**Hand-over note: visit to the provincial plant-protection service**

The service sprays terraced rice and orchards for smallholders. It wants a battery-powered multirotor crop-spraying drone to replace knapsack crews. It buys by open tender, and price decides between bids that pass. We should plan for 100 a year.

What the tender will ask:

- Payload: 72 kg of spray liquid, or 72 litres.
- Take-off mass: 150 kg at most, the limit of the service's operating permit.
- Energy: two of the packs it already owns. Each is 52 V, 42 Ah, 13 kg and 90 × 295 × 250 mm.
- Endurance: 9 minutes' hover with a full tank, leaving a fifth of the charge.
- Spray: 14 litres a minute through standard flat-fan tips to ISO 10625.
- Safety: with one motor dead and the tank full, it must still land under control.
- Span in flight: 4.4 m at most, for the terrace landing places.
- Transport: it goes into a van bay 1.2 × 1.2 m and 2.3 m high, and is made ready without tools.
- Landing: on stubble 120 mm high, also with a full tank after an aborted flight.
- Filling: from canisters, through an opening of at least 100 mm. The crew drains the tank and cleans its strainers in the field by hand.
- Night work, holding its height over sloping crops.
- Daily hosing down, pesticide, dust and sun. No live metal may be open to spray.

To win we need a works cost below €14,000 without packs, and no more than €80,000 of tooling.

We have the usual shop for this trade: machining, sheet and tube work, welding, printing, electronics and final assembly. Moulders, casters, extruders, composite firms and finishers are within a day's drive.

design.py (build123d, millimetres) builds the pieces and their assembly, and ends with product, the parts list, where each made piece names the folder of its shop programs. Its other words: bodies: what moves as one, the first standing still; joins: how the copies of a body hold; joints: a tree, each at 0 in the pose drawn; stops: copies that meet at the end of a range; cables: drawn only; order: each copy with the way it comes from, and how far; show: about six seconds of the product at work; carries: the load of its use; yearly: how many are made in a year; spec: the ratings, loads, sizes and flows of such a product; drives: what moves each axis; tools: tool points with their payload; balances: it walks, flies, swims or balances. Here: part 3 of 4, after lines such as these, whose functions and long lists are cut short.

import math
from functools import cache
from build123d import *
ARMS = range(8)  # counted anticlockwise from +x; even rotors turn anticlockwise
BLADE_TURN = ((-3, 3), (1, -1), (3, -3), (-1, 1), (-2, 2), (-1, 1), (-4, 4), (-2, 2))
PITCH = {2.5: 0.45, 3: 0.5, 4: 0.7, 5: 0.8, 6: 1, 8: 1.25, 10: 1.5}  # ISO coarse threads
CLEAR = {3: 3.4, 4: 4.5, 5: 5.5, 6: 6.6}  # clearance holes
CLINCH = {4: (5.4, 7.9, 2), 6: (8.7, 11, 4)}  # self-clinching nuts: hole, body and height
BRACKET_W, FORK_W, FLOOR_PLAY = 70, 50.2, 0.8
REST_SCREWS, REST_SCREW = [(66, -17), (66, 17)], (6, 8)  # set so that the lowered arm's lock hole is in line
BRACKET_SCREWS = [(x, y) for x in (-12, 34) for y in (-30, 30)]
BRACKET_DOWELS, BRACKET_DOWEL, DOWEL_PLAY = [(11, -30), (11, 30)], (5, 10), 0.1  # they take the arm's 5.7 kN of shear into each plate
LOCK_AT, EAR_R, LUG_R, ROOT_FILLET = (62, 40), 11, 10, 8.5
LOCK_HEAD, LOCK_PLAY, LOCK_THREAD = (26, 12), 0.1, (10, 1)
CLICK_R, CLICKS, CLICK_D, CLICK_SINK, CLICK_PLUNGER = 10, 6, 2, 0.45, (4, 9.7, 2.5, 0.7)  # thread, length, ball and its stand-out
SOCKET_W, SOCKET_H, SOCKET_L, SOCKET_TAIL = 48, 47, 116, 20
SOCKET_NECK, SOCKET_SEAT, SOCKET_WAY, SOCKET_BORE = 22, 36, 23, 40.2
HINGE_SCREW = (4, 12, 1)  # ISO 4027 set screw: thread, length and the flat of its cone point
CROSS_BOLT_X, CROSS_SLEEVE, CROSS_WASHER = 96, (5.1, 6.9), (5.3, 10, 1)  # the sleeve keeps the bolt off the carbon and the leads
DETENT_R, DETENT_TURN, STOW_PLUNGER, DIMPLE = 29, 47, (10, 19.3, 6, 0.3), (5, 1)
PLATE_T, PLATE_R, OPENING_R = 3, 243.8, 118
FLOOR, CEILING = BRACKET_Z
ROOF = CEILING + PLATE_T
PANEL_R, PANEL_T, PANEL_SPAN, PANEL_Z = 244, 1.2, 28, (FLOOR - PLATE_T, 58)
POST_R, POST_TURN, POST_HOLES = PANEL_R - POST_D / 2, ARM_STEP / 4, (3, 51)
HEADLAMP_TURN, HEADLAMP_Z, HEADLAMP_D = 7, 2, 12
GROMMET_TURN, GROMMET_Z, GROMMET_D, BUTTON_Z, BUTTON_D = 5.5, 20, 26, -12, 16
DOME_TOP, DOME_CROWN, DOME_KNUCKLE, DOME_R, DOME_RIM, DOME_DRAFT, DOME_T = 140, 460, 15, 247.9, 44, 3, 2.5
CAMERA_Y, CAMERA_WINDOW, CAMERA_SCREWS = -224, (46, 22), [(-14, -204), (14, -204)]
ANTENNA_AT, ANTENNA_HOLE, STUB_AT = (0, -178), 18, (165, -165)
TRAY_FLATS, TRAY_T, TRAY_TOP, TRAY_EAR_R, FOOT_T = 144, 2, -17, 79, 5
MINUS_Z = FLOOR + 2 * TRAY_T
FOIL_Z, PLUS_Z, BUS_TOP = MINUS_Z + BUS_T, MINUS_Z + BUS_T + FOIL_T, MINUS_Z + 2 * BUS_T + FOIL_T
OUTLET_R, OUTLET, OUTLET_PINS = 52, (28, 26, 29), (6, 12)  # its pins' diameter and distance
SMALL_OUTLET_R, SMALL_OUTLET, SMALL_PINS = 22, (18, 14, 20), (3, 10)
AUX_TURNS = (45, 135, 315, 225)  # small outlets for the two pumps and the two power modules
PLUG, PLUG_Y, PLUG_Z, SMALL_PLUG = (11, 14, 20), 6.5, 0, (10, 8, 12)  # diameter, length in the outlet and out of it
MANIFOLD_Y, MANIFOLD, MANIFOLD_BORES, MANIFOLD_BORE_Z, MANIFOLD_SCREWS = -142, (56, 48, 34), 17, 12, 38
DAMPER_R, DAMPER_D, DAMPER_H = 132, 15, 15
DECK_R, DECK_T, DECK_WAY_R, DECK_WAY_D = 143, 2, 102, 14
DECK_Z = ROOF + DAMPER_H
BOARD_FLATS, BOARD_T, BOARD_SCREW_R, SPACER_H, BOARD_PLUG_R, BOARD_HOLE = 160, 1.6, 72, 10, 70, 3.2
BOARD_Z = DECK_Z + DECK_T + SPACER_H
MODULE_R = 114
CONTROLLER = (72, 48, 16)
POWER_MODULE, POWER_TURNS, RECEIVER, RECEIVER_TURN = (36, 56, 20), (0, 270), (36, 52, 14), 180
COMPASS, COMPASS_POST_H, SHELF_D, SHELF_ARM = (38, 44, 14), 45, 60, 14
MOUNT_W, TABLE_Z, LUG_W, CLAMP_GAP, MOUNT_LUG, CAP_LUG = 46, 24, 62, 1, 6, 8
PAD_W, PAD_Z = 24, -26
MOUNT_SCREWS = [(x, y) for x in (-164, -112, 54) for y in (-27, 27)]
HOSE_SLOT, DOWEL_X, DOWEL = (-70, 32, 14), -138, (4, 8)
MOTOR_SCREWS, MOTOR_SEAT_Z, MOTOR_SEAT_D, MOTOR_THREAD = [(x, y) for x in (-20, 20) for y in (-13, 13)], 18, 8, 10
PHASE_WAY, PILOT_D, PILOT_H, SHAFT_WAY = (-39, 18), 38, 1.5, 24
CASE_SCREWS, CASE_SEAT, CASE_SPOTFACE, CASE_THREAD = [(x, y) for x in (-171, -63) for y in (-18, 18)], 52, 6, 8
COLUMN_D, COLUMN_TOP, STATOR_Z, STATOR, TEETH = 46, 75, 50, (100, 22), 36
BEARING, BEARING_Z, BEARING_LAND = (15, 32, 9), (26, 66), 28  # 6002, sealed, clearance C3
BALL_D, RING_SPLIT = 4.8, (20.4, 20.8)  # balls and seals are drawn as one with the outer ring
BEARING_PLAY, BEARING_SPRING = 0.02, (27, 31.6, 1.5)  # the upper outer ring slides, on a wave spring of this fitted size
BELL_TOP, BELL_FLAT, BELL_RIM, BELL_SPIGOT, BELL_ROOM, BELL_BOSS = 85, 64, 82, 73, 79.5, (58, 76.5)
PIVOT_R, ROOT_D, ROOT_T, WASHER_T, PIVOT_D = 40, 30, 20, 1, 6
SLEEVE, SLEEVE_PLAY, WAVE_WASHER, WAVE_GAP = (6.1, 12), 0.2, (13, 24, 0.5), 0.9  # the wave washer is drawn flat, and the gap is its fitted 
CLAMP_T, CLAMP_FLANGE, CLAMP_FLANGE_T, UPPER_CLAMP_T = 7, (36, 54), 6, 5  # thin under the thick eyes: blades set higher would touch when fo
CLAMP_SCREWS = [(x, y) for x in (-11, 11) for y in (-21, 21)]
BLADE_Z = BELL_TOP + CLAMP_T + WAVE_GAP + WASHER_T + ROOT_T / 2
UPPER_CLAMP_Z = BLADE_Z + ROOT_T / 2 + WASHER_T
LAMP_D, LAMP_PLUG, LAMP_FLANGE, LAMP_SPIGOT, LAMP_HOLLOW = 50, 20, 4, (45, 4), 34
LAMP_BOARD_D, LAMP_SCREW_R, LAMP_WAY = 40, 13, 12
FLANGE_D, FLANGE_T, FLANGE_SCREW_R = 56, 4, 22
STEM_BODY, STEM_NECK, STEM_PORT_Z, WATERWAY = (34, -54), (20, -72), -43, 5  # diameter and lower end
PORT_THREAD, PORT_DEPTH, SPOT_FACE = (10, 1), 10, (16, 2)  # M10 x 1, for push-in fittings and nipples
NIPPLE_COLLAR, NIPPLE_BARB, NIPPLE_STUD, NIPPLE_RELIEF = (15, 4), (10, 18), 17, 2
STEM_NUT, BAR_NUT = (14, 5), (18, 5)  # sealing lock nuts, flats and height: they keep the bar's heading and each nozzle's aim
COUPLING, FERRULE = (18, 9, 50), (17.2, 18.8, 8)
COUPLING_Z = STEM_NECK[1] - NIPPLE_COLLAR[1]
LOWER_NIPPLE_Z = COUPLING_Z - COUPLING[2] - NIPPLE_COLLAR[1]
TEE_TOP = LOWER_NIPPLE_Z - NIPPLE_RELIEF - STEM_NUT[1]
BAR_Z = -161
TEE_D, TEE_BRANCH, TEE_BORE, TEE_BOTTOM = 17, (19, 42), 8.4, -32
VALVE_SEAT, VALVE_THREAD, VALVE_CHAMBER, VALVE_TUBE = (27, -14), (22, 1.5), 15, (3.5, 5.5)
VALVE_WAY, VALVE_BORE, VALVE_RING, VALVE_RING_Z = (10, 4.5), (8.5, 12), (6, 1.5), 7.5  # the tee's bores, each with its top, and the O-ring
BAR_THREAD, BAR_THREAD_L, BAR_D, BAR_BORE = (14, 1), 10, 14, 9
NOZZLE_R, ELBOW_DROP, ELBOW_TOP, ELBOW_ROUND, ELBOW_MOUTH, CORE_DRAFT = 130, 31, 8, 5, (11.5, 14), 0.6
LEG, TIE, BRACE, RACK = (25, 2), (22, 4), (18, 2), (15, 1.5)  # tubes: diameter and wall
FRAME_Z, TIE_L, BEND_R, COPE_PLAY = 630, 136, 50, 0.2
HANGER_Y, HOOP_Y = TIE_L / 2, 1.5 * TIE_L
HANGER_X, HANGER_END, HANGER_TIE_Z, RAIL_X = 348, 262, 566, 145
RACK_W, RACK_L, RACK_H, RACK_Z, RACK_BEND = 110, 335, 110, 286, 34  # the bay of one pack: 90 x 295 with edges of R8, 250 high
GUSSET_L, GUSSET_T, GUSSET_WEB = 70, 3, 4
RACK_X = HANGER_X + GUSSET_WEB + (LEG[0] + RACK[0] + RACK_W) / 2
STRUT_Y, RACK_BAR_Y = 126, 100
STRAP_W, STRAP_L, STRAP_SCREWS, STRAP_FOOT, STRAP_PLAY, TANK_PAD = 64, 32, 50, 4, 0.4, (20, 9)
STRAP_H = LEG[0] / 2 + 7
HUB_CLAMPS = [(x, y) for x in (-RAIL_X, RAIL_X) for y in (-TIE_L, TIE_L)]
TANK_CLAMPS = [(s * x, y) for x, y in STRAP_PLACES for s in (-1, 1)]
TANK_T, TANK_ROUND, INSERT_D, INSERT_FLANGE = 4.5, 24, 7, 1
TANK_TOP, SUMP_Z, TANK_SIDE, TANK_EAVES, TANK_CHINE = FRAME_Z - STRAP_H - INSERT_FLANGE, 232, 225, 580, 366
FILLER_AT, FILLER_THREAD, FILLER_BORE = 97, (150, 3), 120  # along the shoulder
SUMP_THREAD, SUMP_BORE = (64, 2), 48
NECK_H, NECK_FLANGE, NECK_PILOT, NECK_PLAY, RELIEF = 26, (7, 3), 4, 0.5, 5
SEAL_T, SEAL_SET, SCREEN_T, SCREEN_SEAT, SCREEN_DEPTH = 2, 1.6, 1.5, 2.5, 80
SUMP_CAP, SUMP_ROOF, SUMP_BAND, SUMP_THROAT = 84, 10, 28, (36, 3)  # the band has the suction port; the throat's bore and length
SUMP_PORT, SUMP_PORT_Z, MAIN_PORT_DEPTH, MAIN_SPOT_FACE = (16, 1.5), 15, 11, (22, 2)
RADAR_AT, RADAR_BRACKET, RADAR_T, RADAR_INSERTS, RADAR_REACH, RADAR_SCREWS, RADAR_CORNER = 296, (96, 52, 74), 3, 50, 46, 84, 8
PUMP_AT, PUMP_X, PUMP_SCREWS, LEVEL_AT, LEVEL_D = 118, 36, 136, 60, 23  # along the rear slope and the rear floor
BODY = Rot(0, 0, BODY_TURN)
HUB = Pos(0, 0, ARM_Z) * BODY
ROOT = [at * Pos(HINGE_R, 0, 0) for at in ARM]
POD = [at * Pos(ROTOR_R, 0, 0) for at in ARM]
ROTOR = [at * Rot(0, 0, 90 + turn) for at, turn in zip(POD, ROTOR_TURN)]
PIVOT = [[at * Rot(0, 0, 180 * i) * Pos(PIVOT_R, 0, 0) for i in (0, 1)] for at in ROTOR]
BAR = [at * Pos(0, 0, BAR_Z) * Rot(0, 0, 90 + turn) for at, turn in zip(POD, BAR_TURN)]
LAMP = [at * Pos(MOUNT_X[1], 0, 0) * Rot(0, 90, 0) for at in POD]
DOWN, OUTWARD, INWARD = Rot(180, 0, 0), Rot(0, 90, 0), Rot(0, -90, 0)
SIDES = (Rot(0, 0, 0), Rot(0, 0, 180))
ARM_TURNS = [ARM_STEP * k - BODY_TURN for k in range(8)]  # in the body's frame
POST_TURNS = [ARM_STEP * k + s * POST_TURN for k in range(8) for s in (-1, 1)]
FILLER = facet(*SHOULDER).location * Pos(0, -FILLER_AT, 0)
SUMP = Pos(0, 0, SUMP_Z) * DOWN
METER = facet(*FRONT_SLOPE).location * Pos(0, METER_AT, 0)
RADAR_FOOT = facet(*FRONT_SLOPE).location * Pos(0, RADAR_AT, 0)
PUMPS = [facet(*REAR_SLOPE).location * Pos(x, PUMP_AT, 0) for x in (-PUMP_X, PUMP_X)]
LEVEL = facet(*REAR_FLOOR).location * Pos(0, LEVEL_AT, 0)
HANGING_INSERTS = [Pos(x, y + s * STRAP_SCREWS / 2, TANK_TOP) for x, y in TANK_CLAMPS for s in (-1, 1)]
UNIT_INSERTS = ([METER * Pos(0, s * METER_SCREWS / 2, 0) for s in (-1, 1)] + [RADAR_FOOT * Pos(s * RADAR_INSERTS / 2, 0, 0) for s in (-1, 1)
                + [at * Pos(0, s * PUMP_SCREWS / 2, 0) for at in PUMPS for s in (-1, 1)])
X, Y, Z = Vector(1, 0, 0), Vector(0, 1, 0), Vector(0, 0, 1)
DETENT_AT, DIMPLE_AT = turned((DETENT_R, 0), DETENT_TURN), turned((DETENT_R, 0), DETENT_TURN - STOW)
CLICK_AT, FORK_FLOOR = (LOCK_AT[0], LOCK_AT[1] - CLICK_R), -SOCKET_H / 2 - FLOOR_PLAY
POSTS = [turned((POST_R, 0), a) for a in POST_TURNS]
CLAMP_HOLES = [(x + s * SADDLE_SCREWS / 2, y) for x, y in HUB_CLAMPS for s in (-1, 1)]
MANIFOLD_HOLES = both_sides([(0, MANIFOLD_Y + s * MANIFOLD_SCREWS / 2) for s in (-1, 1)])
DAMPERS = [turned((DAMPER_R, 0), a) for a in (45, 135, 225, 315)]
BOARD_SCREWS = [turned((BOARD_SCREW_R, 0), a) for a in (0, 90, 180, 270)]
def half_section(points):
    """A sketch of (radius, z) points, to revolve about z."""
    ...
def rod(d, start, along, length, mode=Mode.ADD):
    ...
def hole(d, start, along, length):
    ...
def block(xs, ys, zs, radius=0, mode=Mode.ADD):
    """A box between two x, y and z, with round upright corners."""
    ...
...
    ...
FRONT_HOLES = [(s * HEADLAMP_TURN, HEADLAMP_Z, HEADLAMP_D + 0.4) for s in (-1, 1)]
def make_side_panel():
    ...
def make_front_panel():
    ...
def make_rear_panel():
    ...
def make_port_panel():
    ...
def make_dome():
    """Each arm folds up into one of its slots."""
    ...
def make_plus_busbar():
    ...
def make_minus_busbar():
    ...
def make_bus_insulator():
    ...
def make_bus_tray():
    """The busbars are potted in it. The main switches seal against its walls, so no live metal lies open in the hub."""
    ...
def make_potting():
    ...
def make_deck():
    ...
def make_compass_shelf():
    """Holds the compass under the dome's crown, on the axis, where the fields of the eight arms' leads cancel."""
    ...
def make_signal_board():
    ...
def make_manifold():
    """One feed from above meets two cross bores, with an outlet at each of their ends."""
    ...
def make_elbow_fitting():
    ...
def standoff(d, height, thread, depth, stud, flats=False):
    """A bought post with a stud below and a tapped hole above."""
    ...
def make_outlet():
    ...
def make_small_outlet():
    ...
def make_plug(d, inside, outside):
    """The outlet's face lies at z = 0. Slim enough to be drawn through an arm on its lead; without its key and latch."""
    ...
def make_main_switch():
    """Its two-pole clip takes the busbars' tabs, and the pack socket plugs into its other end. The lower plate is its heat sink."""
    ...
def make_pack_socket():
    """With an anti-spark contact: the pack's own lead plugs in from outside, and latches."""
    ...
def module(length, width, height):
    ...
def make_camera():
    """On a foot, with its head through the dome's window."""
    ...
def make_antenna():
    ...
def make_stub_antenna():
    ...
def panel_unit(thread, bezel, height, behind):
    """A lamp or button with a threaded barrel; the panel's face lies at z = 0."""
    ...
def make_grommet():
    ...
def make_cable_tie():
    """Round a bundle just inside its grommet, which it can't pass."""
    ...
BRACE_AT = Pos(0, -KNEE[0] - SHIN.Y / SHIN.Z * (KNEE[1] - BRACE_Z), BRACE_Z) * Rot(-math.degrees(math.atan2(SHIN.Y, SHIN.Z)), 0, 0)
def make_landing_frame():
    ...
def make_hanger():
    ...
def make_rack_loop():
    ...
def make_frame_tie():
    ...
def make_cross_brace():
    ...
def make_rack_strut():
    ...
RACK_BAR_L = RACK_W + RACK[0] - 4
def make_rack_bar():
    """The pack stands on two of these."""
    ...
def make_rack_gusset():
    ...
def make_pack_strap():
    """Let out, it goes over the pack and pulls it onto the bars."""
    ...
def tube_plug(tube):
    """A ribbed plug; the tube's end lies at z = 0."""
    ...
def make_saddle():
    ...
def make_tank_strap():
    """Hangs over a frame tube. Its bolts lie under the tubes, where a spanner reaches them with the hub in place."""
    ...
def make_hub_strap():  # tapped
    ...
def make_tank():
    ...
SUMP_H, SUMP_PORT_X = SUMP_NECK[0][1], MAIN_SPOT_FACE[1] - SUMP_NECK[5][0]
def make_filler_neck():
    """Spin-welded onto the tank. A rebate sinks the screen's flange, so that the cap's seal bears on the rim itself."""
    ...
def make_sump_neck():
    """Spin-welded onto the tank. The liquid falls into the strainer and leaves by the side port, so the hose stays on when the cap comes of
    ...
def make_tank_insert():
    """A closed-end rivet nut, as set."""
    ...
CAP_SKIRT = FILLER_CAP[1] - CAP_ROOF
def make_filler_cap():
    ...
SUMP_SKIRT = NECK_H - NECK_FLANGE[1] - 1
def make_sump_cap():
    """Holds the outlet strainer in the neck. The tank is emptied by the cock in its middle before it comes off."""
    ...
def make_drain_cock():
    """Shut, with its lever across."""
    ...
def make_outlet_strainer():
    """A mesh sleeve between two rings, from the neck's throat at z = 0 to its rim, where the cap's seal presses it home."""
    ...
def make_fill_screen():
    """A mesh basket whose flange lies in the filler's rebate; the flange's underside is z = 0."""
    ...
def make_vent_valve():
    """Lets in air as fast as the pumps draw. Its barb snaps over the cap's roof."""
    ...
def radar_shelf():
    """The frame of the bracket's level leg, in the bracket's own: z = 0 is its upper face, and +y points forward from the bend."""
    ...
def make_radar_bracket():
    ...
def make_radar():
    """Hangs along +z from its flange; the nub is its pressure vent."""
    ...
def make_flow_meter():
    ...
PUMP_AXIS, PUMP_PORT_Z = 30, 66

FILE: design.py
def make_pump_case():
    """Motor, head and foot, along y; inlet and outlet stand on the head."""
    with BuildPart() as case:
        block(span(36), span(PUMP_SCREWS + 16), (0, 4), 5)
        rod(50, (0, -56, PUMP_AXIS), Y, 64)
        block(span(56), (8, 56), (0, 58), 6)
        block(span(20), (22, 42), (58, PUMP_PORT_Z + 8), 3)
        rod(12, (0, 2, PUMP_PORT_Z), Y, 60)
        hole(30.6, (0, -56, PUMP_AXIS), Y, 50)
        hole(8.1, (0, -6, PUMP_AXIS), Y, 40)
        for y in span(PUMP_SCREWS):
            hole(CLEAR[5], (0, y, 0), Z, 4)
    return case.part


def make_pump_rotor():
    with BuildPart() as rotor:
        rod(30, (0, -55, PUMP_AXIS), Y, 48.9)
        rod(8, (0, -7, PUMP_AXIS), Y, 40)
    return rotor.part


def make_level_sensor():
    """Fitted from outside: its own nut swells a rubber bung behind the wall."""
    r = LEVEL_D / 2
    with BuildPart() as sensor:
        revolve(half_section([(0, 14), (8, 14), (8, 4), (r + 4, 4), (r + 4, 0), (r, 0), (r, -TANK_T), (r + 0.8, -TANK_T), (r + 0.8, -TANK_T - 3), (r - 1, -12), (3, -14), (3, -22),
                              (8, -24), (8, -56), (0, -58)]), Axis.Z)
    return sensor.part


# ================================================================ standard parts
SOCKET_HEADS = {3: (5.5, 2.5), 4: (7, 3), 5: (8.5, 4), 6: (10, 5)}  # ISO 4762: head and key
BUTTON_HEADS = {3: (5.7, 1.65, 2), 4: (7.6, 2.2, 2.5), 5: (9.5, 2.75, 3), 6: (10.5, 3.3, 4)}  # ISO 7380: head, height and key


@cache
def cap_screw(d, length):
    head, key = SOCKET_HEADS[d]
    with BuildPart() as screw:
        revolve(half_section([(0, -length), (0.38 * d, -length), (d / 2, 0.12 * d - length), (d / 2, 0), (head / 2, 0), (head / 2, 0.9 * d), (0.45 * head, d), (0, d)]), Axis.Z)
        hexagon(key, 0.45 * d, d, Mode.SUBTRACT)
    return screw.part


@cache
def button_screw(d, length):
    head, height, key = BUTTON_HEADS[d]
    with BuildPart() as screw:
        revolve(half_section([(0, -length), (0.38 * d, -length), (d / 2, 0.12 * d - length), (d / 2, 0), (head / 2, 0), (head / 2, 0.15 * height), (0.42 * head, 0.55 * height),
                              (0.62 * key, height), (0, height)]), Axis.Z)
        hexagon(key, 0.4 * height, height, Mode.SUBTRACT)
    return screw.part


def nut(d, flats, height, collar=0):
    with BuildPart() as piece:
        hexagon(flats, 0, height)
        if collar:
            rod(flats - 0.5, (0, 0, height), Z, collar)
        hole(d, (0, 0, 0), Z, height + collar)
    return piece.part


@cache
def clinch_nut(d):
    shank, body, height = CLINCH[d]
    with BuildPart() as piece:
        revolve(half_section([(d / 2, -0.9), (shank / 2, -0.9), (shank / 2, 0), (body / 2, 0), (body / 2, height), (d / 2, height)]), Axis.Z)
    return piece.part


@cache
def hex_bolt(d, length, flats, head):
    with BuildPart() as bolt:
        revolve(half_section([(0, -length), (0.38 * d, -length), (d / 2, 0.12 * d - length), (d / 2, 0), (0, 0)]), Axis.Z)
        hexagon(flats, 0, head)
    return bolt.part


def set_screw(d, length):
    with BuildPart() as screw:
        revolve(half_section([(0, -length), (0.4 * d, -length), (d / 2, 0.1 * d - length), (d / 2, 0), (0, 0)]), Axis.Z)
        hexagon(d / 2, -d / 2, 0, Mode.SUBTRACT)
    return screw.part


def o_ring(bore, cord):
    with BuildPart() as seal:
        Torus((bore + cord) / 2, cord / 2)
    return seal.part


def rubber_foot(d, height):
    with BuildPart() as foot:
        revolve(half_section([(0, 0), (d / 2, 0), (0.42 * d, -height), (0, -height)]), Axis.Z)
    return foot.part


def dowel(d, length):
    with BuildPart() as pin:
        rod(d, (0, 0, 0), Z, length)
        chamfer(pin.edges().filter_by(GeomType.CIRCLE), d / 10)
    return pin.part


# ================================================================ assembly
CHEEKS = (Rot(-90, 0, 0), Rot(90, 0, 0))  # z toward +y and toward -y
HUB_CLAMP_AT = [BODY * Pos(x, y, FRAME_Z) * Rot(0, 0, 90) for x, y in HUB_CLAMPS]
TANK_CLAMP_AT = [BODY * Pos(x, y, FRAME_Z) for x, y in TANK_CLAMPS]
RACKS = [BODY * side * Pos(RACK_X, 0, RACK_Z) for side in SIDES]
BAR_ENDS = [at * Pos(0, y, RACK[0]) * side * Pos(RACK_BAR_L / 2, 0, 0) * OUTWARD for at in RACKS for y in (-RACK_BAR_Y, RACK_BAR_Y) for side in SIDES]
MANIFOLDS = [HUB * side * Pos(0, MANIFOLD_Y, FLOOR) for side in SIDES]
ELBOWS = [at * Pos(0, 0, MANIFOLD[2]) * Rot(0, 0, turn) for at, turn in zip(MANIFOLDS, (180, -90))]
MANIFOLD_PORTS = [at * side * Pos(MANIFOLD[0] / 2, y, MANIFOLD_BORE_Z) * OUTWARD for at in MANIFOLDS for side in SIDES for y in span(MANIFOLD_BORES)]
OUTLETS = [HUB * Rot(0, 0, a) * Pos(OUTLET_R, 0, BUS_TOP) for a in ARM_TURNS]
SMALL_OUTLETS = [HUB * Rot(0, 0, a) * Pos(SMALL_OUTLET_R, 0, BUS_TOP) for a in AUX_TURNS]
PLUGS = [[at * Pos(OUTLET[0] / 2, y, PLUG_Z - BUS_TOP) * OUTWARD for y in (PLUG_Y, -PLUG_Y)] for at in OUTLETS]
SMALL_PLUGS = [at * Pos(0, 0, SMALL_OUTLET[2]) for at in SMALL_OUTLETS]
GUSSETS = [BODY * side * Pos(HANGER_X, y, RACK_Z + z - GUSSET_T / 2) for side in SIDES for z in (0, RACK_H) for y in (-HANGER_Y, HANGER_Y)]
STEM_PORTS = [at * Pos(STEM_PORT_X, 0, STEM_PORT_Z) * INWARD for at in POD]
NIPPLES = (Pos(0, 0, STEM_NECK[1]), Pos(0, 0, LOWER_NIPPLE_Z) * DOWN)
NOZZLES = [[at * side * Pos(NOZZLE_R, 0, -ELBOW_DROP) for side in SIDES] for at in BAR]
FILLER_RIM, SUMP_RIM = BODY * FILLER * Pos(0, 0, NECK_H), BODY * SUMP * Pos(0, 0, SUMP_H)
ON_SEAL, IN_SEAT, ON_INSERT = Pos(0, 0, SEAL_SET), Pos(0, 0, -SCREEN_T), Pos(0, 0, INSERT_FLANGE)
SUMP_FITTING = BODY * SUMP * Pos(SUMP_PORT_X, 0, SUMP_PORT_Z) * INWARD
METER_ON, BRACKET_ON, PUMPS_ON = BODY * METER * ON_INSERT, BODY * RADAR_FOOT * ON_INSERT, [BODY * at * ON_INSERT for at in PUMPS]

RADAR_ON = BRACKET_ON * radar_shelf() * Pos(0, RADAR_REACH, RADAR_T)
UNDER_FLOOR, UNDER_ROOF = (lambda x, y: HUB * Pos(x, y, FLOOR - PLATE_T) * DOWN), (lambda x, y: HUB * Pos(x, y, CEILING) * DOWN)
SMALL_NUTS = ([UNDER_FLOOR(*p) for p in UNIT_FEET + MANIFOLD_HOLES] + [UNDER_ROOF(*p) for p in DAMPERS]
              + [RADAR_ON * Pos(x, 0, -RADAR_T) * DOWN for x in span(RADAR_SCREWS)])
LARGE_NUTS = [HUB * Pos(*STUB_AT, FLOOR), UNDER_ROOF(*ANTENNA_AT)]
DECK_TOP, BOARD_TOP = DECK_Z + DECK_T, BOARD_Z + BOARD_T
SHELF_Z = BOARD_TOP + COMPASS_POST_H
THRUST_WASHER = (6.4, 17, 3)  # DIN 7349


def on_panel(angle, z, r=PANEL_R + PANEL_T):
    return HUB * Rot(0, 0, angle) * Pos(r, 0, z) * OUTWARD


def on_deck(angle):
    return HUB * Rot(0, 0, angle) * Pos(MODULE_R, 0, DECK_TOP)


HEADLAMPS = [on_panel(270 + a, z) for a, z, _ in FRONT_HOLES]
GROMMETS = [on_panel(90 + s * GROMMET_TURN, GROMMET_Z) for s in (-1, 1)]
BUTTON = on_panel(90, BUTTON_Z)

if __name__ == "__main__":
    bracket, socket, tube = make_root_bracket(), make_arm_socket(), make_arm_tube()
    lock_pin, bush, hinge_pin, hinge_screw, root_sleeve = make_lock_pin(), make_hinge_bush(), make_hinge_pin(), make_hinge_screw(), make_root_sleeve()
    plunger, click_plunger, bearing_spacer, pivot_sleeve = spring_plunger(*STOW_PLUNGER), spring_plunger(*CLICK_PLUNGER), make_bearing_spacer(), make_pivot_sleeve()
    wave_washer, ferrule, tank_pad, cable_tie, bearing_spring = ring(*WAVE_WASHER), ring(*FERRULE), rubber_foot(*TANK_PAD), make_cable_tie(), ring(*BEARING_SPRING)
    bracket_dowel, rest_screw, cross_sleeve, cross_washer = dowel(*BRACKET_DOWEL), set_screw(*REST_SCREW), ring(*CROSS_SLEEVE, SOCKET_H), ring(*CROSS_WASHER)
    stem_nut, bar_nut, valve_ring, gusset, pack_strap = nut(PORT_THREAD[0], *STEM_NUT), nut(BAR_THREAD[0], *BAR_NUT), o_ring(*VALVE_RING), make_rack_gusset(), make_pack_strap()
    mount, mount_cap, case, gasket, controller = make_motor_mount(), make_mount_cap(), make_controller_case(), make_case_gasket(), make_speed_controller()
    base, bell, shaft, stator, magnets = make_motor_base(), make_motor_bell(), make_motor_shaft(), make_stator(), make_magnet_ring()
    inner_ring, outer_ring = bearing_ring(BEARING[0], RING_SPLIT[0], BALL_D + 0.1, Mode.SUBTRACT), bearing_ring(RING_SPLIT[1], BEARING[1], BALL_D, Mode.ADD)
    thrust_washer, blade_washer = ring(*THRUST_WASHER), ring(WAVE_WASHER[0], 28, WASHER_T)
    lower_clamp, upper_clamp, blade_ccw, blade_cw = make_lower_clamp(), make_upper_clamp(), make_blade_ccw(), make_blade_cw()
    lamp_base, lamp_board, lens = make_lamp_base(), make_lamp_board(), make_lamp_lens()
    flange, nipple, coupling, tee, nozzle_arm = make_stem_flange(), make_stem_nipple(), make_stem_coupling(), make_spray_tee(), make_nozzle_arm()
    nozzle_cap, tip, drip_valve, fitting = make_nozzle_cap(), make_nozzle_tip(), make_drip_valve(), push_in(PORT_THREAD[0], 8, FITTING_L)
    post, side_panel, port_panel, manifold, elbow = make_edge_post(), make_side_panel(), make_port_panel(), make_manifold(), make_elbow_fitting()
    outlet, plug, small_outlet, small_plug = make_outlet(), make_plug(*PLUG), make_small_outlet(), make_plug(*SMALL_PLUG)
    switch, pack_socket, power_module, grommet = make_main_switch(), make_pack_socket(), module(*POWER_MODULE), make_grommet()
    compass_post, damper, spacer = standoff(5.5, COMPASS_POST_H, 3, 7, 6, flats=True), standoff(DAMPER_D, DAMPER_H, 4, 6, 6), standoff(5.5, SPACER_H, 3, 7, 6, flats=True)
    frame, hanger, tie, brace, loop, strut, bar = make_landing_frame(), make_hanger(), make_frame_tie(), make_cross_brace(), make_rack_loop(), make_rack_strut(), make_rack_bar()
    saddle, tank_strap, hub_strap, insert, pump_case, pump_rotor = make_saddle(), make_tank_strap(), make_hub_strap(), make_tank_insert(), make_pump_case(), make_pump_rotor()
    bar_plug, hanger_plug, lead_bush = tube_plug(RACK), tube_plug(LEG), make_lead_bush()
    headlamp, lamp_nut, lock_nut, spacer_nut, mount_dowel = panel_unit(HEADLAMP_D, 17, 4, 16), nut(12, 18, 6), nut(5, 8, 4.7, 1.5), nut(3, 5.5, 2.4), dowel(*DOWEL)

    assembly = Compound(children=[
        HUB * Pos(0, 0, FLOOR - PLATE_T) * make_lower_plate(),  # Lower plate-1
        HUB * Pos(0, 0, CEILING) * make_upper_plate(),  # Upper plate-1
        *[at * clinch_nut(4) for at in SMALL_NUTS],  # Small clinch nut
        *[at * clinch_nut(6) for at in LARGE_NUTS],  # Large clinch nut
        HUB * make_dome(),  # Dome-1
        HUB * Rot(0, 0, 270) * make_front_panel(),  # Front panel-1
        HUB * Rot(0, 0, 90) * make_rear_panel(),  # Rear panel-1
        *[HUB * side * port_panel for side in SIDES],  # Port panel
        *[HUB * Rot(0, 0, a) * side_panel for a in (45, 135, 225, 315)],  # Side panel
        *[HUB * Rot(0, 0, a) * Pos(POST_R, 0, 0) * post for a in POST_TURNS],  # Edge post
        *[HUB * Pos(x, y, FLOOR - PLATE_T) * DOWN * button_screw(4, 12) for x, y in POSTS],  # Post screw
        *[on_panel(a, POST_HOLES[0]) * button_screw(4, 10) for a in POST_TURNS],  # Panel screw
        *[on_panel(a, POST_HOLES[1], DOME_R + 0.65) * button_screw(4, 12) for a in POST_TURNS],  # Dome screw

        *[ROOT[k] * bracket for k in ARMS],  # Root bracket
        *[ROOT[k] * Pos(x, y, z) * bracket_dowel for k in ARMS for z in (FLOOR - PLATE_T, CEILING - DOWEL_DEPTH) for x, y in BRACKET_DOWELS],  # Bracket dowel
        *[ROOT[k] * Pos(x, y, -SOCKET_H / 2 - REST_SCREW[1]) * DOWN * rest_screw for k in ARMS for x, y in REST_SCREWS],  # Rest screw
        *[ROOT[k] * Pos(x, y, FLOOR - PLATE_T) * DOWN * button_screw(5, 12) for k in ARMS for x, y in BRACKET_SCREWS],  # Lower plate screw
        *[ROOT[k] * Pos(x, y, ROOF) * button_screw(5, 12) for k in ARMS for x, y in BRACKET_SCREWS],  # Upper plate screw
        *[ROOT[k] * cheek * Pos(0, 0, FORK_W / 2) * bush for k in ARMS for cheek in CHEEKS],  # Hinge bush
        *[ROOT[k] * cheek * Pos(0, 0, SOCKET_W / 2) * hinge_pin for k in ARMS for cheek in CHEEKS],  # Hinge pin
        *[ROOT[k] * Pos(-HINGE_APEX, s * HINGE_SCREW_Y, 0) * INWARD * hinge_screw for k in ARMS for s in (1, -1)],  # Hinge screw
        *[ROOT[k] * Pos(DETENT_AT[0], 0, DETENT_AT[1]) * cheek * Pos(0, 0, SOCKET_W / 2) * plunger for k in ARMS for cheek in CHEEKS],  # Stow plunger
        *[ROOT[k] * Pos(LOCK_AT[0], BRACKET_W / 2, LOCK_AT[1]) * CHEEKS[0] * lock_pin for k in ARMS],  # Lock pin
        *[ROOT[k] * Pos(CLICK_AT[0], BRACKET_W / 2 + CLICK_SINK, CLICK_AT[1]) * CHEEKS[1] * click_plunger for k in ARMS],  # Lock plunger
        *[ROOT[k] * socket for k in ARMS],  # Arm socket
        *[ROOT[k] * Pos(SOCKET_SEAT, 0, 0) * OUTWARD * root_sleeve for k in ARMS],  # Root sleeve
        *[ROOT[k] * Pos(SOCKET_SEAT, 0, 0) * tube for k in ARMS],  # Arm tube
        *[ROOT[k] * Pos(CROSS_BOLT_X, 0, -SOCKET_H / 2) * cross_sleeve for k in ARMS],  # Cross sleeve
        *[ROOT[k] * face * Pos(CROSS_BOLT_X, 0, SOCKET_H / 2) * cross_washer for k in ARMS for face in (Pos(), DOWN)],  # Cross washer
        *[ROOT[k] * Pos(CROSS_BOLT_X, 0, SOCKET_H / 2 + CROSS_WASHER[2]) * cap_screw(5, 60) for k in ARMS],  # Cross bolt
        *[ROOT[k] * DOWN * Pos(CROSS_BOLT_X, 0, SOCKET_H / 2 + CROSS_WASHER[2]) * lock_nut for k in ARMS],  # Cross nut

        *[POD[k] * mount for k in ARMS],  # Motor mount
        *[POD[k] * mount_cap for k in ARMS],  # Mount cap
        *[POD[k] * Pos(x, y, CLAMP_GAP / 2 + MOUNT_LUG) * cap_screw(4, 14) for k in ARMS for x, y in MOUNT_SCREWS],  # Mount screw
        *[POD[k] * Pos(DOWEL_X, 0, PAD_Z) * mount_dowel for k in ARMS],  # Mount dowel
        *[POD[k] * Pos(PHASE_WAY[0], 0, TABLE_Z) * lead_bush for k in ARMS],  # Lead bush
        *[POD[k] * case for k in ARMS],  # Controller case
        *[POD[k] * Pos(0, 0, TABLE_Z) * gasket for k in ARMS],  # Case gasket
        *[POD[k] * controller for k in ARMS],  # Speed controller
        *[POD[k] * Pos(x, y, CASE_SEAT) * cap_screw(3, 35) for k in ARMS for x, y in CASE_SCREWS],  # Case screw

        *[POD[k] * base for k in ARMS],  # Motor base
        *[POD[k] * Pos(x, y, MOTOR_SEAT_Z) * DOWN * cap_screw(4, 14) for k in ARMS for x, y in MOTOR_SCREWS],  # Motor screw
        *[POD[k] * Pos(0, 0, STATOR_Z) * stator for k in ARMS],  # Stator
        *[POD[k] * Pos(0, 0, z) * outer_ring for k in ARMS for z in BEARING_Z],  # Bearing outer ring
        *[POD[k] * Pos(0, 0, SPRING_Z) * bearing_spring for k in ARMS],  # Bearing spring
        *[ROTOR[k] * Pos(0, 0, z) * inner_ring for k in ARMS for z in BEARING_Z],  # Bearing inner ring
        *[ROTOR[k] * Pos(0, 0, BEARING_Z[0] + BEARING[2]) * bearing_spacer for k in ARMS],  # Bearing spacer
        *[ROTOR[k] * shaft for k in ARMS],  # Motor shaft
        *[ROTOR[k] * bell for k in ARMS],  # Motor bell
        *[ROTOR[k] * magnets for k in ARMS],  # Magnet ring
        *[ROTOR[k] * Pos(0, 0, BEARING_Z[0]) * DOWN * thrust_washer for k in ARMS],  # Thrust washer
        *[ROTOR[k] * Pos(0, 0, BEARING_Z[0] - THRUST_WASHER[2]) * DOWN * button_screw(6, 12) for k in ARMS],  # Shaft screw

        *[ROTOR[k] * Pos(0, 0, BELL_TOP) * lower_clamp for k in ARMS],  # Lower blade clamp
        *[ROTOR[k] * Pos(x, y, BELL_TOP + CLAMP_FLANGE_T) * cap_screw(4, 14) for k in ARMS for x, y in CLAMP_SCREWS],  # Clamp screw
        *[ROTOR[k] * Pos(0, 0, UPPER_CLAMP_Z) * upper_clamp for k in ARMS],  # Upper blade clamp
        *[at * Pos(0, 0, BELL_TOP + CLAMP_T) * pivot_sleeve for k in ARMS for at in PIVOT[k]],  # Pivot sleeve
        *[at * Pos(0, 0, BELL_TOP + CLAMP_T + (WAVE_GAP - WAVE_WASHER[2]) / 2) * wave_washer for k in ARMS for at in PIVOT[k]],  # Wave washer
        *[at * Pos(0, 0, z - WASHER_T) * blade_washer for k in ARMS for z in (BLADE_Z - ROOT_T / 2, UPPER_CLAMP_Z) for at in PIVOT[k]],  # Blade washer
        *[at * Pos(0, 0, UPPER_CLAMP_Z + UPPER_CLAMP_T) * button_screw(6, 35) for k in ARMS for at in PIVOT[k]],  # Pivot bolt
        *[at * Pos(0, 0, BLADE_Z) * Rot(0, 0, a) * blade_ccw for k in ARMS if k % 2 == 0 for at, a in zip(PIVOT[k], BLADE_TURN[k])],  # Blade CCW
        *[at * Pos(0, 0, BLADE_Z) * Rot(0, 0, a) * blade_cw for k in ARMS if k % 2 == 1 for at, a in zip(PIVOT[k], BLADE_TURN[k])],  # Blade CW

        *[LAMP[k] * lamp_base for k in ARMS],  # Lamp base
        *[LAMP[k] * Pos(0, 0, LAMP_FACE) * lamp_board for k in ARMS],  # Lamp board
        *[LAMP[k] * Pos(0, y, LAMP_FACE + BOARD_T) * button_screw(3, 8) for k in ARMS for y in span(2 * LAMP_SCREW_R)],  # Lamp screw
        *[LAMP[k] * Pos(0, 0, LAMP_FLANGE) * lens for k in ARMS],  # Lamp lens

        *[POD[k] * flange for k in ARMS],  # Stem flange
        *[POD[k] * Pos(x, 0, PAD_Z - FLANGE_T) * DOWN * button_screw(4, 10) for k in ARMS for x in span(2 * FLANGE_SCREW_R)],  # Flange screw
        *[STEM_PORTS[k] * fitting for k in ARMS],  # Stem fitting
        *[POD[k] * at * nipple for k in ARMS for at in NIPPLES],  # Stem nipple
        *[POD[k] * Pos(0, 0, COUPLING_Z) * DOWN * coupling for k in ARMS],  # Stem coupling
        *[POD[k] * at * Pos(0, 0, -NIPPLE_COLLAR[1] - 2) * DOWN * ferrule for k in ARMS for at in NIPPLES],  # Ferrule
        *[BAR[k] * Pos(0, 0, TEE_TOP - BAR_Z) * stem_nut for k in ARMS],  # Stem nut
        *[BAR[k] * tee for k in ARMS],  # Spray tee
        *[BAR[k] * Pos(0, 0, TEE_BOTTOM) * drip_valve for k in ARMS],  # Drip valve
        *[BAR[k] * Pos(0, 0, VALVE_RING_Z) * valve_ring for k in ARMS],  # Valve ring
        *[BAR[k] * side * Pos(TEE_BRANCH[1], 0, 0) * OUTWARD * bar_nut for k in ARMS for side in SIDES],  # Bar nut
        *[BAR[k] * side * nozzle_arm for k in ARMS for side in SIDES],  # Nozzle arm
        *[at * tip for k in ARMS for at in NOZZLES[k]],  # Nozzle tip
        *[at * nozzle_cap for k in ARMS for at in NOZZLES[k]],  # Nozzle cap

        HUB * make_bus_tray(),  # Bus tray-1
        HUB * Pos(0, 0, MINUS_Z) * make_minus_busbar(),  # Minus busbar-1
        HUB * Pos(0, 0, FOIL_Z) * make_bus_insulator(),  # Bus insulator-1
        HUB * Pos(0, 0, PLUS_Z) * make_plus_busbar(),  # Plus busbar-1
        HUB * make_potting(),  # Potting-1
        *[at * outlet for at in OUTLETS],  # Power outlet
        *[at * plug for pair in PLUGS for at in pair],  # Power plug
        *[at * small_outlet for at in SMALL_OUTLETS],  # Small outlet
        *[at * small_plug for at in SMALL_PLUGS],  # Small plug
        *[HUB * side * Pos(0, 0, FLOOR) * switch for side in SIDES],  # Main switch
        *[HUB * side * Pos(0, 0, FLOOR) * pack_socket for side in SIDES],  # Pack socket
        *[HUB * Pos(x, y, FLOOR + FOOT_T) * cap_screw(4, 10) for x, y in UNIT_FEET],  # Foot screw
        *[at * manifold for at in MANIFOLDS],  # Manifold
        *[at * elbow for at in ELBOWS],  # Feed elbow
        *[at * fitting for at in MANIFOLD_PORTS],  # Manifold fitting
        *[HUB * Pos(x, y, FLOOR + MANIFOLD[2]) * cap_screw(4, 40) for x, y in MANIFOLD_HOLES],  # Manifold screw

        *[HUB * Pos(x, y, ROOF) * damper for x, y in DAMPERS],  # Damper
        HUB * Pos(0, 0, DECK_Z) * make_deck(),  # Deck-1
        *[HUB * Pos(x, y, DECK_TOP) * button_screw(4, 6) for x, y in DAMPERS],  # Deck screw
        *[HUB * Pos(x, y, DECK_TOP) * spacer for x, y in BOARD_SCREWS],  # Board spacer
        *[HUB * Pos(x, y, DECK_Z) * DOWN * spacer_nut for x, y in BOARD_SCREWS],  # Spacer nut
        HUB * Pos(0, 0, BOARD_Z) * make_signal_board(),  # Signal board-1
        *[HUB * Pos(x, y, BOARD_TOP) * compass_post for x, y in BOARD_SCREWS],  # Compass post
        HUB * Pos(0, 0, SHELF_Z) * make_compass_shelf(),  # Compass shelf-1
        *[HUB * Pos(x, y, SHELF_Z + DECK_T) * button_screw(3, 6) for x, y in BOARD_SCREWS],  # Board screw
        HUB * Pos(0, 0, BOARD_TOP) * module(*CONTROLLER),  # Flight controller-1
        *[on_deck(a) * power_module for a in POWER_TURNS],  # Power module
        HUB * Pos(0, 0, SHELF_Z + DECK_T) * module(*COMPASS),  # Satellite compass-1
        on_deck(RECEIVER_TURN) * module(*RECEIVER),  # Receiver-1
        HUB * Pos(0, 0, ROOF) * make_camera(),  # Camera-1
        *[HUB * Pos(x, y, ROOF + 3) * button_screw(3, 6) for x, y in CAMERA_SCREWS],  # Camera screw
        HUB * Pos(*ANTENNA_AT, ROOF) * make_antenna(),  # Antenna-1
        HUB * Pos(*STUB_AT, FLOOR - PLATE_T) * DOWN * make_stub_antenna(),  # Stub antenna-1
        *[at * headlamp for at in HEADLAMPS],  # Headlamp
        *[at * Pos(0, 0, -PANEL_T - 0.2) * DOWN * lamp_nut for at in HEADLAMPS],  # Headlamp nut
        BUTTON * panel_unit(BUTTON_D, 19, 4, 24),  # Stop button-1
        BUTTON * Pos(0, 0, -PANEL_T - 0.35) * DOWN * nut(16, 24, 8),  # Button nut-1
        *[at * grommet for at in GROMMETS],  # Grommet
        *[at * Pos(0, 0, -4) * DOWN * cable_tie for at in GROMMETS],  # Cable tie

        *[BODY * side * frame for side in SIDES],  # Landing frame
        *[BODY * Pos(0, y, FRAME_Z) * hanger for y in (-HANGER_Y, HANGER_Y)],  # Hanger
        *[BODY * at * tie for at in [Plane((x, y, FRAME_Z), Y, X).location for y in (0, -TIE_L, TIE_L) for x in (-RAIL_X, RAIL_X)]
          + [Plane((x, 0, HANGER_TIE_Z), Y, Z).location for x in (-HANGER_X, HANGER_X)]],  # Frame tie
        *[BODY * side * BRACE_AT * brace for side in SIDES],  # Cross brace
        *[at * Pos(0, 0, z) * loop for at in RACKS for z in (0, RACK_H)],  # Rack loop
        *[at * Plane((x, y, RACK_H / 2), Z, Y).location * strut for at in RACKS for x in span(RACK_W) for y in (-STRUT_Y, STRUT_Y)],  # Rack strut
        *[at * Pos(-RACK_BAR_L / 2, y, RACK[0]) * OUTWARD * bar for at in RACKS for y in (-RACK_BAR_Y, RACK_BAR_Y)],  # Rack bar
        *[at * bar_plug for at in BAR_ENDS],  # Bar plug
        *[at * gusset for at in GUSSETS],  # Rack gusset
        *[at * Pos(0, y, 0) * pack_strap for at in RACKS for y in (-STRUT_Y, STRUT_Y)],  # Pack strap
        *[BODY * Pos(x, y, HANGER_END) * DOWN * hanger_plug for y in (-HANGER_Y, HANGER_Y) for x in (-HANGER_X, HANGER_X)],  # Hanger plug
        *[at * saddle for at in HUB_CLAMP_AT],  # Saddle
        *[at * DOWN * hub_strap for at in HUB_CLAMP_AT],  # Hub strap
        *[HUB * Pos(x, y, FLOOR) * cap_screw(5, 30) for x, y in CLAMP_HOLES],  # Hub bolt
        *[at * tank_strap for at in TANK_CLAMP_AT],  # Tank strap
        *[at * Pos(0, y, STRAP_FOOT - STRAP_H) * hex_bolt(5, 12, 8, 3.5) for at in TANK_CLAMP_AT for y in span(STRAP_SCREWS)],  # Tank bolt
        *[BODY * Pos(x, y, TANK_TOP + TANK_PAD[1]) * tank_pad for x, y in TANK_CLAMPS],  # Tank pad

        BODY * make_tank(),  # Tank-1
        BODY * FILLER * make_filler_neck(),  # Filler neck-1
        BODY * SUMP * make_sump_neck(),  # Sump neck-1
        *[BODY * at * insert for at in HANGING_INSERTS + UNIT_INSERTS],  # Tank insert
        FILLER_RIM * IN_SEAT * make_fill_screen(),  # Fill screen-1
        FILLER_RIM * ring(FILLER_BORE + 2, FILLER_THREAD[0] + 1, SEAL_T),  # Filler seal-1
        FILLER_RIM * ON_SEAL * make_filler_cap(),  # Filler cap-1
        FILLER_RIM * ON_SEAL * make_vent_valve(),  # Vent valve-1
        BODY * SUMP * Pos(0, 0, SUMP_THROAT[1]) * make_outlet_strainer(),  # Outlet strainer-1
        SUMP_RIM * ring(SUMP_THROAT[0] + 2, SUMP_THREAD[0] + 1, SEAL_T),  # Sump seal-1
        SUMP_RIM * ON_SEAL * make_sump_cap(),  # Sump cap-1
        SUMP_RIM * ON_SEAL * Pos(0, 0, SUMP_ROOF) * make_drain_cock(),  # Drain cock-1
        SUMP_FITTING * push_in(SUMP_PORT[0], 12, MAIN_FITTING_L),  # Sump fitting-1
        BODY * LEVEL * make_level_sensor(),  # Level sensor-1

        METER_ON * make_flow_meter(),  # Flow meter-1
        BRACKET_ON * make_radar_bracket(),  # Radar bracket-1
        RADAR_ON * make_radar(),  # Radar-1
        *[RADAR_ON * Pos(x, 0, 5) * cap_screw(4, 10) for x in span(RADAR_SCREWS)],  # Radar screw
        *[at * pump_case for at in PUMPS_ON],  # Pump case
        *[at * pump_rotor for at in PUMPS_ON],  # Pump rotor
        *[BODY * at * ON_INSERT * Pos(0, 0, foot) * cap_screw(5, 12) for at, foot in zip(UNIT_INSERTS, (4, 4, RADAR_T, RADAR_T, 4, 4, 4, 4))],  # Unit screw
    ])


# ================================================================ product
def xyz(vector):
    return [round(v, 4) for v in vector]


def copies(name, *numbers):
    return [f"{name}-{n}" for n in numbers]


def every(name, count):
    return copies(name, *range(1, count + 1))


def of(k, name, each=1):
    """The copies of a piece on arm k."""
    first = ARMS.index(k) * each + 1
    return copies(name, *range(first, first + each))


def blades(k):
    first = 2 * sum(j % 2 == k % 2 for j in ARMS if j < k) + 1
    return copies("Blade CW" if k % 2 else "Blade CCW", first, first + 1)


def thread(male, size, start, end):
    d, pitch = size if isinstance(size, tuple) else (size, PITCH[size])
    return {"male": male, "d": d, "pitch": pitch, "from": xyz(start), "to": xyz(end)}


def along_z(male, size, z0, z1, x=0, y=0):
    return thread(male, size, (x, y, z0), (x, y, z1))


def made(name, material, finish, **more):
    return {name: {"folder": name.lower().replace(" ", "_"), "material": material, "finish": finish, **more}}


def bought(name, what, finish=None, material=None, grams=None, **more):
    given = {"bought": what, "finish": finish, "material": material, "grams": grams, **more}
    return {name: {key: value for key, value in given.items() if value is not None}}


AL, AL_HARD, AL_SHEET, AL_PROFILE = "aluminium 6061-T6", "aluminium 7075-T6", "aluminium 5052-H32", "aluminium 6063-T6"
STAINLESS, NYLON, ACETAL, EPDM, LAMINATE = "stainless steel 303", "PA6-GF30", "acetal (POM)", "rubber EPDM", "phenolic laminate"
BLACK, BLACK_PLASTIC, DARK_SCREW, BRIGHT_SCREW = "#17181b paint", "#1b1c1f plastic", "blackened steel", "stainless steel"
ANODISED, TANK_WHITE = "#17181b anodised", "#eceaee plastic"
MOTOR_KIT = "frameless outrunner motor 110 x 22, 36 teeth and 42 magnets, 95 rpm/V, 60 V 6000 W"
PUMP = "diaphragm pump 8 l/min with brushless motor and driver, 60 V 150 W"
FITTING_THREAD = [along_z(True, PORT_THREAD, 0, -8)]
MAIN_THREAD = [along_z(True, SUMP_PORT, 0, -8)]


def port_threads(ports):
    return [thread(False, size, mouth, mouth + along * depth) for size, mouth, along, depth in ports]


def post_threads(d, height, depth, stud=6):
    return [along_z(True, d, 0, -stud), along_z(False, d, height, height - depth)]


PIECES = {
    **made("Lower plate", AL, ANODISED), **made("Upper plate", AL, ANODISED), **made("Dome", "ABS", "#26282d paint"),
    **made("Front panel", AL_SHEET, ANODISED), **made("Rear panel", AL_SHEET, ANODISED), **made("Port panel", AL_SHEET, ANODISED), **made("Side panel", AL_SHEET, ANODISED),
    **made("Edge post", AL, ANODISED),
    **made("Root bracket", AL_HARD, "anodised aluminium", threads=[thread(False, LOCK_THREAD, (LOCK_AT[0], -BRACKET_W / 2, LOCK_AT[1]), (LOCK_AT[0], BRACKET_W / 2 - LOCK_L, LOCK_AT[1]))]),
    **made("Lock pin", "stainless steel 17-4PH H1025", "stainless steel", threads=[along_z(True, LOCK_THREAD, -LOCK_STUD, -LOCK_L)]),
    **made("Hinge pin", STAINLESS, "stainless steel"), **made("Arm socket", AL_HARD, ANODISED),
    **made("Bearing spacer", AL, "aluminium"), **made("Pivot sleeve", STAINLESS, "stainless steel"),
    **made("Motor mount", AL_PROFILE, ANODISED), **made("Mount cap", AL_PROFILE, ANODISED),
    **made("Controller case", AL, ANODISED), **made("Case gasket", EPDM, "black rubber"),
    **made("Motor base", AL, ANODISED), **made("Motor bell", AL, ANODISED), **made("Motor shaft", STAINLESS, "stainless steel"),
    **made("Lower blade clamp", AL_HARD, ANODISED), **made("Upper blade clamp", AL_HARD, ANODISED),
    **made("Blade CCW", NYLON, "#474e57 plastic"), **made("Blade CW", NYLON, "#474e57 plastic"),
    **made("Lamp base", AL, ANODISED), **made("Lamp board", "FR4", "white plastic"), **made("Lamp lens", "PC", "clear"),
    **made("Stem flange", AL, ANODISED, threads=[along_z(False, PORT_THREAD, STEM_NECK[1], STEM_NECK[1] + NIPPLE_DEPTH)]),
    **made("Stem nipple", STAINLESS, "stainless steel", threads=[along_z(True, PORT_THREAD, NIPPLE_RELIEF, NIPPLE_STUD)]),
    **made("Stem coupling", EPDM, "black rubber"),
    **made("Spray tee", NYLON, BLACK_PLASTIC, threads=port_threads(TEE_PORTS)),
    **made("Nozzle arm", NYLON, BLACK_PLASTIC, threads=[thread(True, BAR_THREAD, (ARM_COLLAR - 2 * BAR_THREAD[1]) * X, ARM_START * X)]),
    **made("Plus busbar", "copper", "tin"), **made("Minus busbar", "copper", "tin"), **made("Bus insulator", LAMINATE, BLACK_PLASTIC), **made("Bus tray", "PA12", BLACK_PLASTIC),
    **made("Manifold", ACETAL, BLACK_PLASTIC), **made("Deck", LAMINATE, BLACK_PLASTIC), **made("Compass shelf", LAMINATE, BLACK_PLASTIC), **made("Signal board", "FR4", BLACK_PLASTIC),
    **made("Landing frame", AL, BLACK), **made("Hanger", AL, BLACK), **made("Frame tie", AL, BLACK), **made("Cross brace", AL, BLACK),
    **made("Rack loop", AL, BLACK), **made("Rack strut", AL, BLACK), **made("Rack bar", AL, BLACK), **made("Rack gusset", AL, BLACK),
    **made("Saddle", AL_PROFILE, ANODISED), **made("Hub strap", AL_PROFILE, ANODISED), **made("Tank strap", AL_PROFILE, ANODISED),
    **made("Tank", "HDPE", TANK_WHITE),
    **made("Filler neck", "HDPE", TANK_WHITE, threads=[along_z(True, FILLER_THREAD, NECK_FLANGE[1] + RELIEF, NECK_H)]),
    **made("Sump neck", "HDPE", BLACK_PLASTIC, threads=[along_z(True, SUMP_THREAD, SUMP_BAND + RELIEF, SUMP_H)]),
    **made("Filler cap", "PP", "#e5243b plastic", threads=[along_z(False, FILLER_THREAD, -CAP_SKIRT, -RELIEF)]),
    **made("Sump cap", "PP", BLACK_PLASTIC, threads=[along_z(False, SUMP_THREAD, -SUMP_SKIRT, -RELIEF)]),
    **made("Radar bracket", AL_SHEET, ANODISED),

    **bought("Arm tube", "carbon fibre tube 40 x 36, cut and drilled", "#141518 paint", "carbon fibre", 410),
    **bought("Hinge bush", "flanged PTFE-lined bronze plain bush 12 x 14 x 9", "brass", "phosphor bronze", 4),
    **bought("Hinge screw", "ISO4027 M4x12 hexagon socket set screw, cone point, with thread lock", BRIGHT_SCREW, "stainless steel 304", 0.9,
             threads=[along_z(True, HINGE_SCREW[0], HINGE_SCREW[0] / 2, HINGE_SCREW[2] / 2 + HINGE_SCREW[1])]),
    **bought("Stow plunger", "spring plunger M10 x 19 with ball, 70 to 100 N", BRIGHT_SCREW, "stainless steel 304", 8, threads=[along_z(True, STOW_PLUNGER[0], STOW_PLUNGER[3], STOW_PLUNGER[1])]),
    **bought("Lock plunger", "spring plunger M4 x 9 with ball, 8 to 14 N", BRIGHT_SCREW, "stainless steel 304", 1, threads=[along_z(True, CLICK_PLUNGER[0], CLICK_PLUNGER[3], CLICK_PLUNGER[1])]),
    **bought("Root sleeve", "flanged rubber cable sleeve for a 22 mm hole", "black rubber", EPDM, 2),
    **bought("Ferrule", "crimp ferrule for 18 mm hose", BRIGHT_SCREW, "stainless steel 304", 3, set=True),
    **bought("Cross sleeve", "nylon spacer sleeve 5.1 x 6.9 x 47", "white plastic", "PA6", 1),
    **bought("Bearing spring", "bearing preload wave spring 27 x 31.6, 3 high when free, 60 N at 1.5", BRIGHT_SCREW, "stainless steel 304", 1),
    **bought("Pack strap", "webbing strap 20 x 900 with cam buckle, 2500 N", "#141416 plastic", "fabric", 40),
    **bought("Cable tie", "cable tie 4.8 mm", BLACK_PLASTIC, "PA6", 1, set=True),
    **bought("Lead bush", "rubber cable bush 15 x 18 x 8", "black rubber", EPDM, 1),
    **bought("Speed controller", "potted brushless speed controller 14S 150 A, with CAN, IP67, on leads with plugs", BLACK_PLASTIC, "PA6", 170),
    **bought("Stator", MOTOR_KIT, "copper", "electrical steel M270-35A", 780),
    **bought("Magnet ring", MOTOR_KIT, BLACK, "mild steel S235", 265),
    **bought("Bearing outer ring", "BEARING 6002"), **bought("Bearing inner ring", "BEARING 6002"),
    **bought("Thrust washer", "heavy washer DIN 7349 6", BRIGHT_SCREW, "stainless steel 304", 5),
    **bought("Blade washer", "nylon friction washer 13 x 28 x 1", "#3a3d40 plastic", "PA6", 1),
    **bought("Stem fitting", "push-in fitting for 8 mm hose, M10 x 1 parallel", BLACK_PLASTIC, ACETAL, 9, threads=FITTING_THREAD),
    **bought("Manifold fitting", "push-in fitting for 8 mm hose, M10 x 1 parallel", "#2566b0 plastic", ACETAL, 9, threads=FITTING_THREAD),
    **bought("Sump fitting", "push-in fitting for 12 mm hose, M16 x 1.5 parallel", BLACK_PLASTIC, ACETAL, 18, threads=MAIN_THREAD),
    **bought("Feed elbow", "swivel push-in elbow for 10 mm hose, M16 x 1.5 parallel", BLACK_PLASTIC, ACETAL, 24, threads=MAIN_THREAD),
    **bought("Stem nut", "sealing lock nut M10 x 1 with O-ring", BLACK_PLASTIC, NYLON, 1, threads=[along_z(False, PORT_THREAD, 0, STEM_NUT[1])]),
    **bought("Bar nut", "sealing lock nut M14 x 1 with O-ring", BLACK_PLASTIC, NYLON, 1, threads=[along_z(False, BAR_THREAD, 0, BAR_NUT[1])]),
    **bought("Drain cock", "mini ball valve M10 x 1 with hose tail", BLACK_PLASTIC, "PP", 8, threads=FITTING_THREAD),
    **bought("Nozzle cap", "quick-fit bayonet cap for flat-fan tips", "#2566b0 plastic", ACETAL, 8),
    **bought("Drip valve", "anti-drip diaphragm check valve with inlet tube, 0.5 bar, M22 x 1.5", BLACK_PLASTIC, ACETAL, 14, threads=[along_z(True, VALVE_THREAD, 0, 7)]),
    **bought("Nozzle tip", "flat-fan spray tip 110-03 with gasket and strainer", "#2566b0 plastic", ACETAL, 2),
    **bought("Potting", "polyurethane potting resin", BLACK_PLASTIC, "resin", 110),
    **bought("Power outlet", "sealed two-pole power socket with solder pins, 80 V 200 A, with a slow 125 A fuse under its lid", "#e9a91b plastic", "PA6", 40),
    **bought("Power plug", "sealed, keyed and latching single-pole power plug for 10 mm2, 200 A", "#e9a91b plastic", "PA6", 9),
    **bought("Small outlet", "sealed two-pole socket with solder pins and a 10 A fuse, 80 V", "#e9a91b plastic", "PA6", 8),
    **bought("Small plug", "sealed, keyed and latching two-pole plug, 80 V 15 A", "#e9a91b plastic", "PA6", 4),
    **bought("Main switch", "potted solid-state soft-start main switch 75 V 500 A, 800 A for 30 s, with slow 500 A fuse, busbar clip, stop and trip inputs, and volts and amps on CAN", BLACK_PLASTIC, AL, 380),
    **bought("Pack socket", "sealed anti-spark battery socket with flange and latch, 80 V 500 A, 800 A for 30 s", "#b3202a plastic", "PA6", 130),
    **bought("Compass post", "nylon hexagon spacer M3 x 45, male and female", BLACK_PLASTIC, "PA6", 1, threads=post_threads(3, COMPASS_POST_H, 7)),
    **bought("Damper", "rubber bobbin mount 15 x 15, M4", "black rubber", "rubber NR", 7, threads=post_threads(4, DAMPER_H, 6)),
    **bought("Board spacer", "hexagon spacer M3 x 10, male and female", "brass", "brass C360", 2, threads=post_threads(3, SPACER_H, 7)),
    **bought("Flight controller", "sealed flight controller with three IMUs, barometer, two CAN ports and two supply inputs, 5 V 5 W", BLACK, AL, 90),
    **bought("Power module", "potted power module 60 V to 12 V 60 W, fused, with two outputs", BLACK, AL, 80),
    **bought("Satellite compass", "sealed GNSS receiver with compass and patch antenna, 5 V 1 W", BLACK_PLASTIC, "ABS", 45),
    **bought("Receiver", "sealed radio control and video link with a switched output, 12 V 4 W", "#55595f paint", AL, 70),
    **bought("Camera", "sealed 1080p camera 12 V 2 W", "#0d0d0f plastic", "ABS", 50),
    **bought("Antenna", "whip antenna on a riser, M6", BLACK_PLASTIC, "ABS", 40, threads=[along_z(True, 6, 0, -7)]),
    **bought("Stub antenna", "stub antenna 2.4 GHz, M6", BLACK_PLASTIC, "ABS", 8, threads=[along_z(True, 6, 0, -7)]),
    **bought("Headlamp", "sealed LED lamp 12 V 1.5 W, M12", "white plastic", "PC", 12, threads=[along_z(True, (HEADLAMP_D, 1), 0, -16)]),
    **bought("Stop button", "latching stop button 16 mm, two poles, IP67", "#c0281e plastic", "PA6", 18, threads=[along_z(True, (BUTTON_D, 1), 0, -24)]),
    **bought("Grommet", "open grommet for a 26 mm hole", "black rubber", EPDM, 2),
    **bought("Bar plug", "soft ribbed tube plug 15 mm", BLACK_PLASTIC, "TPE", 1), **bought("Hanger plug", "soft ribbed tube plug 25 mm", BLACK_PLASTIC, "TPE", 2),
    **bought("Tank insert", "sealed closed-end rivet nut M5", BRIGHT_SCREW, "stainless steel 304", 6, set=True, threads=[along_z(False, 5, INSERT_FLANGE, -14)]),
    **bought("Fill screen", "basket strainer 120 x 80", "white plastic", "PP", 55), **bought("Outlet strainer", "sleeve strainer 48 x 48, 50 mesh", "white plastic", "PP", 12),
    **bought("Filler seal", "flat seal 122 x 151 x 2", "black rubber", EPDM, 14), **bought("Sump seal", "flat seal 38 x 65 x 2", "black rubber", EPDM, 5),
    **bought("Vent valve", "snap-in breather valve for a 14 mm hole", "#e5243b plastic", "silicone", 3),
    **bought("Level sensor", "float level switch with compression seal, fitted from outside in a 23 mm hole", BLACK_PLASTIC, "PP", 30),
    **bought("Flow meter", "two-channel flow meter 20 l/min, 12 V 1 W", BLACK_PLASTIC, "PA6", 220),
    **bought("Radar", "sealed terrain and obstacle radar 12 V 4 W", BLACK_PLASTIC, "ABS", 350),
    **bought("Pump case", PUMP, BLACK_PLASTIC, "PA6", 420),
    **bought("Pump rotor", PUMP, "steel", "mild steel S235", 160),

    **bought("Panel screw", "ISO7380 M4x10", BRIGHT_SCREW), **bought("Dome screw", "ISO7380 M4x12", DARK_SCREW), **bought("Post screw", "ISO7380 M4x12", DARK_SCREW),
    **bought("Lower plate screw", "ISO7380 M5x12", BRIGHT_SCREW), **bought("Upper plate screw", "ISO7380 M5x12", BRIGHT_SCREW),
    **bought("Bracket dowel", "ISO2338 5x10", BRIGHT_SCREW), **bought("Rest screw", "ISO4026 M6x8", BRIGHT_SCREW), **bought("Valve ring", "ORING 6x1.5", "black rubber"),
    **bought("Cross bolt", "ISO4762 M5x60", BRIGHT_SCREW), **bought("Cross nut", "ISO7040 M5", BRIGHT_SCREW), **bought("Cross washer", "ISO7089 M5", BRIGHT_SCREW),
    **bought("Mount screw", "ISO4762 M4x14", BRIGHT_SCREW), **bought("Mount dowel", "ISO2338 4x8", BRIGHT_SCREW), **bought("Case screw", "ISO4762 M3x35", BRIGHT_SCREW),
    **bought("Motor screw", "ISO4762 M4x14", BRIGHT_SCREW), **bought("Shaft screw", "ISO7380 M6x12", BRIGHT_SCREW),
    **bought("Clamp screw", "ISO4762 M4x14", BRIGHT_SCREW), **bought("Pivot bolt", "ISO7380 M6x35", BRIGHT_SCREW),
    **bought("Lamp screw", "ISO7380 M3x8", BRIGHT_SCREW), **bought("Flange screw", "ISO7380 M4x10", DARK_SCREW),
    **bought("Wave washer", "wave spring washer 13 x 24 x 0.5, 1.2 high when free, 220 N at 0.9", BRIGHT_SCREW, "stainless spring steel 301", 1.3),
    **bought("Tank pad", "FOOT 20x9", "black rubber"),
    **bought("Small clinch nut", "CLINCH M4", BRIGHT_SCREW), **bought("Large clinch nut", "CLINCH M6", BRIGHT_SCREW),
    **bought("Foot screw", "ISO4762 M4x10", BRIGHT_SCREW), **bought("Manifold screw", "ISO4762 M4x40", BRIGHT_SCREW),
    **bought("Deck screw", "ISO7380 M4x6", BRIGHT_SCREW), **bought("Spacer nut", "ISO4032 M3", BRIGHT_SCREW),
    **bought("Board screw", "ISO7380 M3x6", BRIGHT_SCREW), **bought("Camera screw", "ISO7380 M3x6", BRIGHT_SCREW),
    **bought("Headlamp nut", "ISO4035 M12x1", BRIGHT_SCREW), **bought("Button nut", "ISO4035 M16x1", BRIGHT_SCREW),
    **bought("Hub bolt", "ISO4762 M5x30", BRIGHT_SCREW), **bought("Tank bolt", "ISO4017 M5x12", BRIGHT_SCREW),
    **bought("Radar screw", "ISO4762 M4x10", BRIGHT_SCREW), **bought("Unit screw", "ISO4762 M5x12", BRIGHT_SCREW),
}
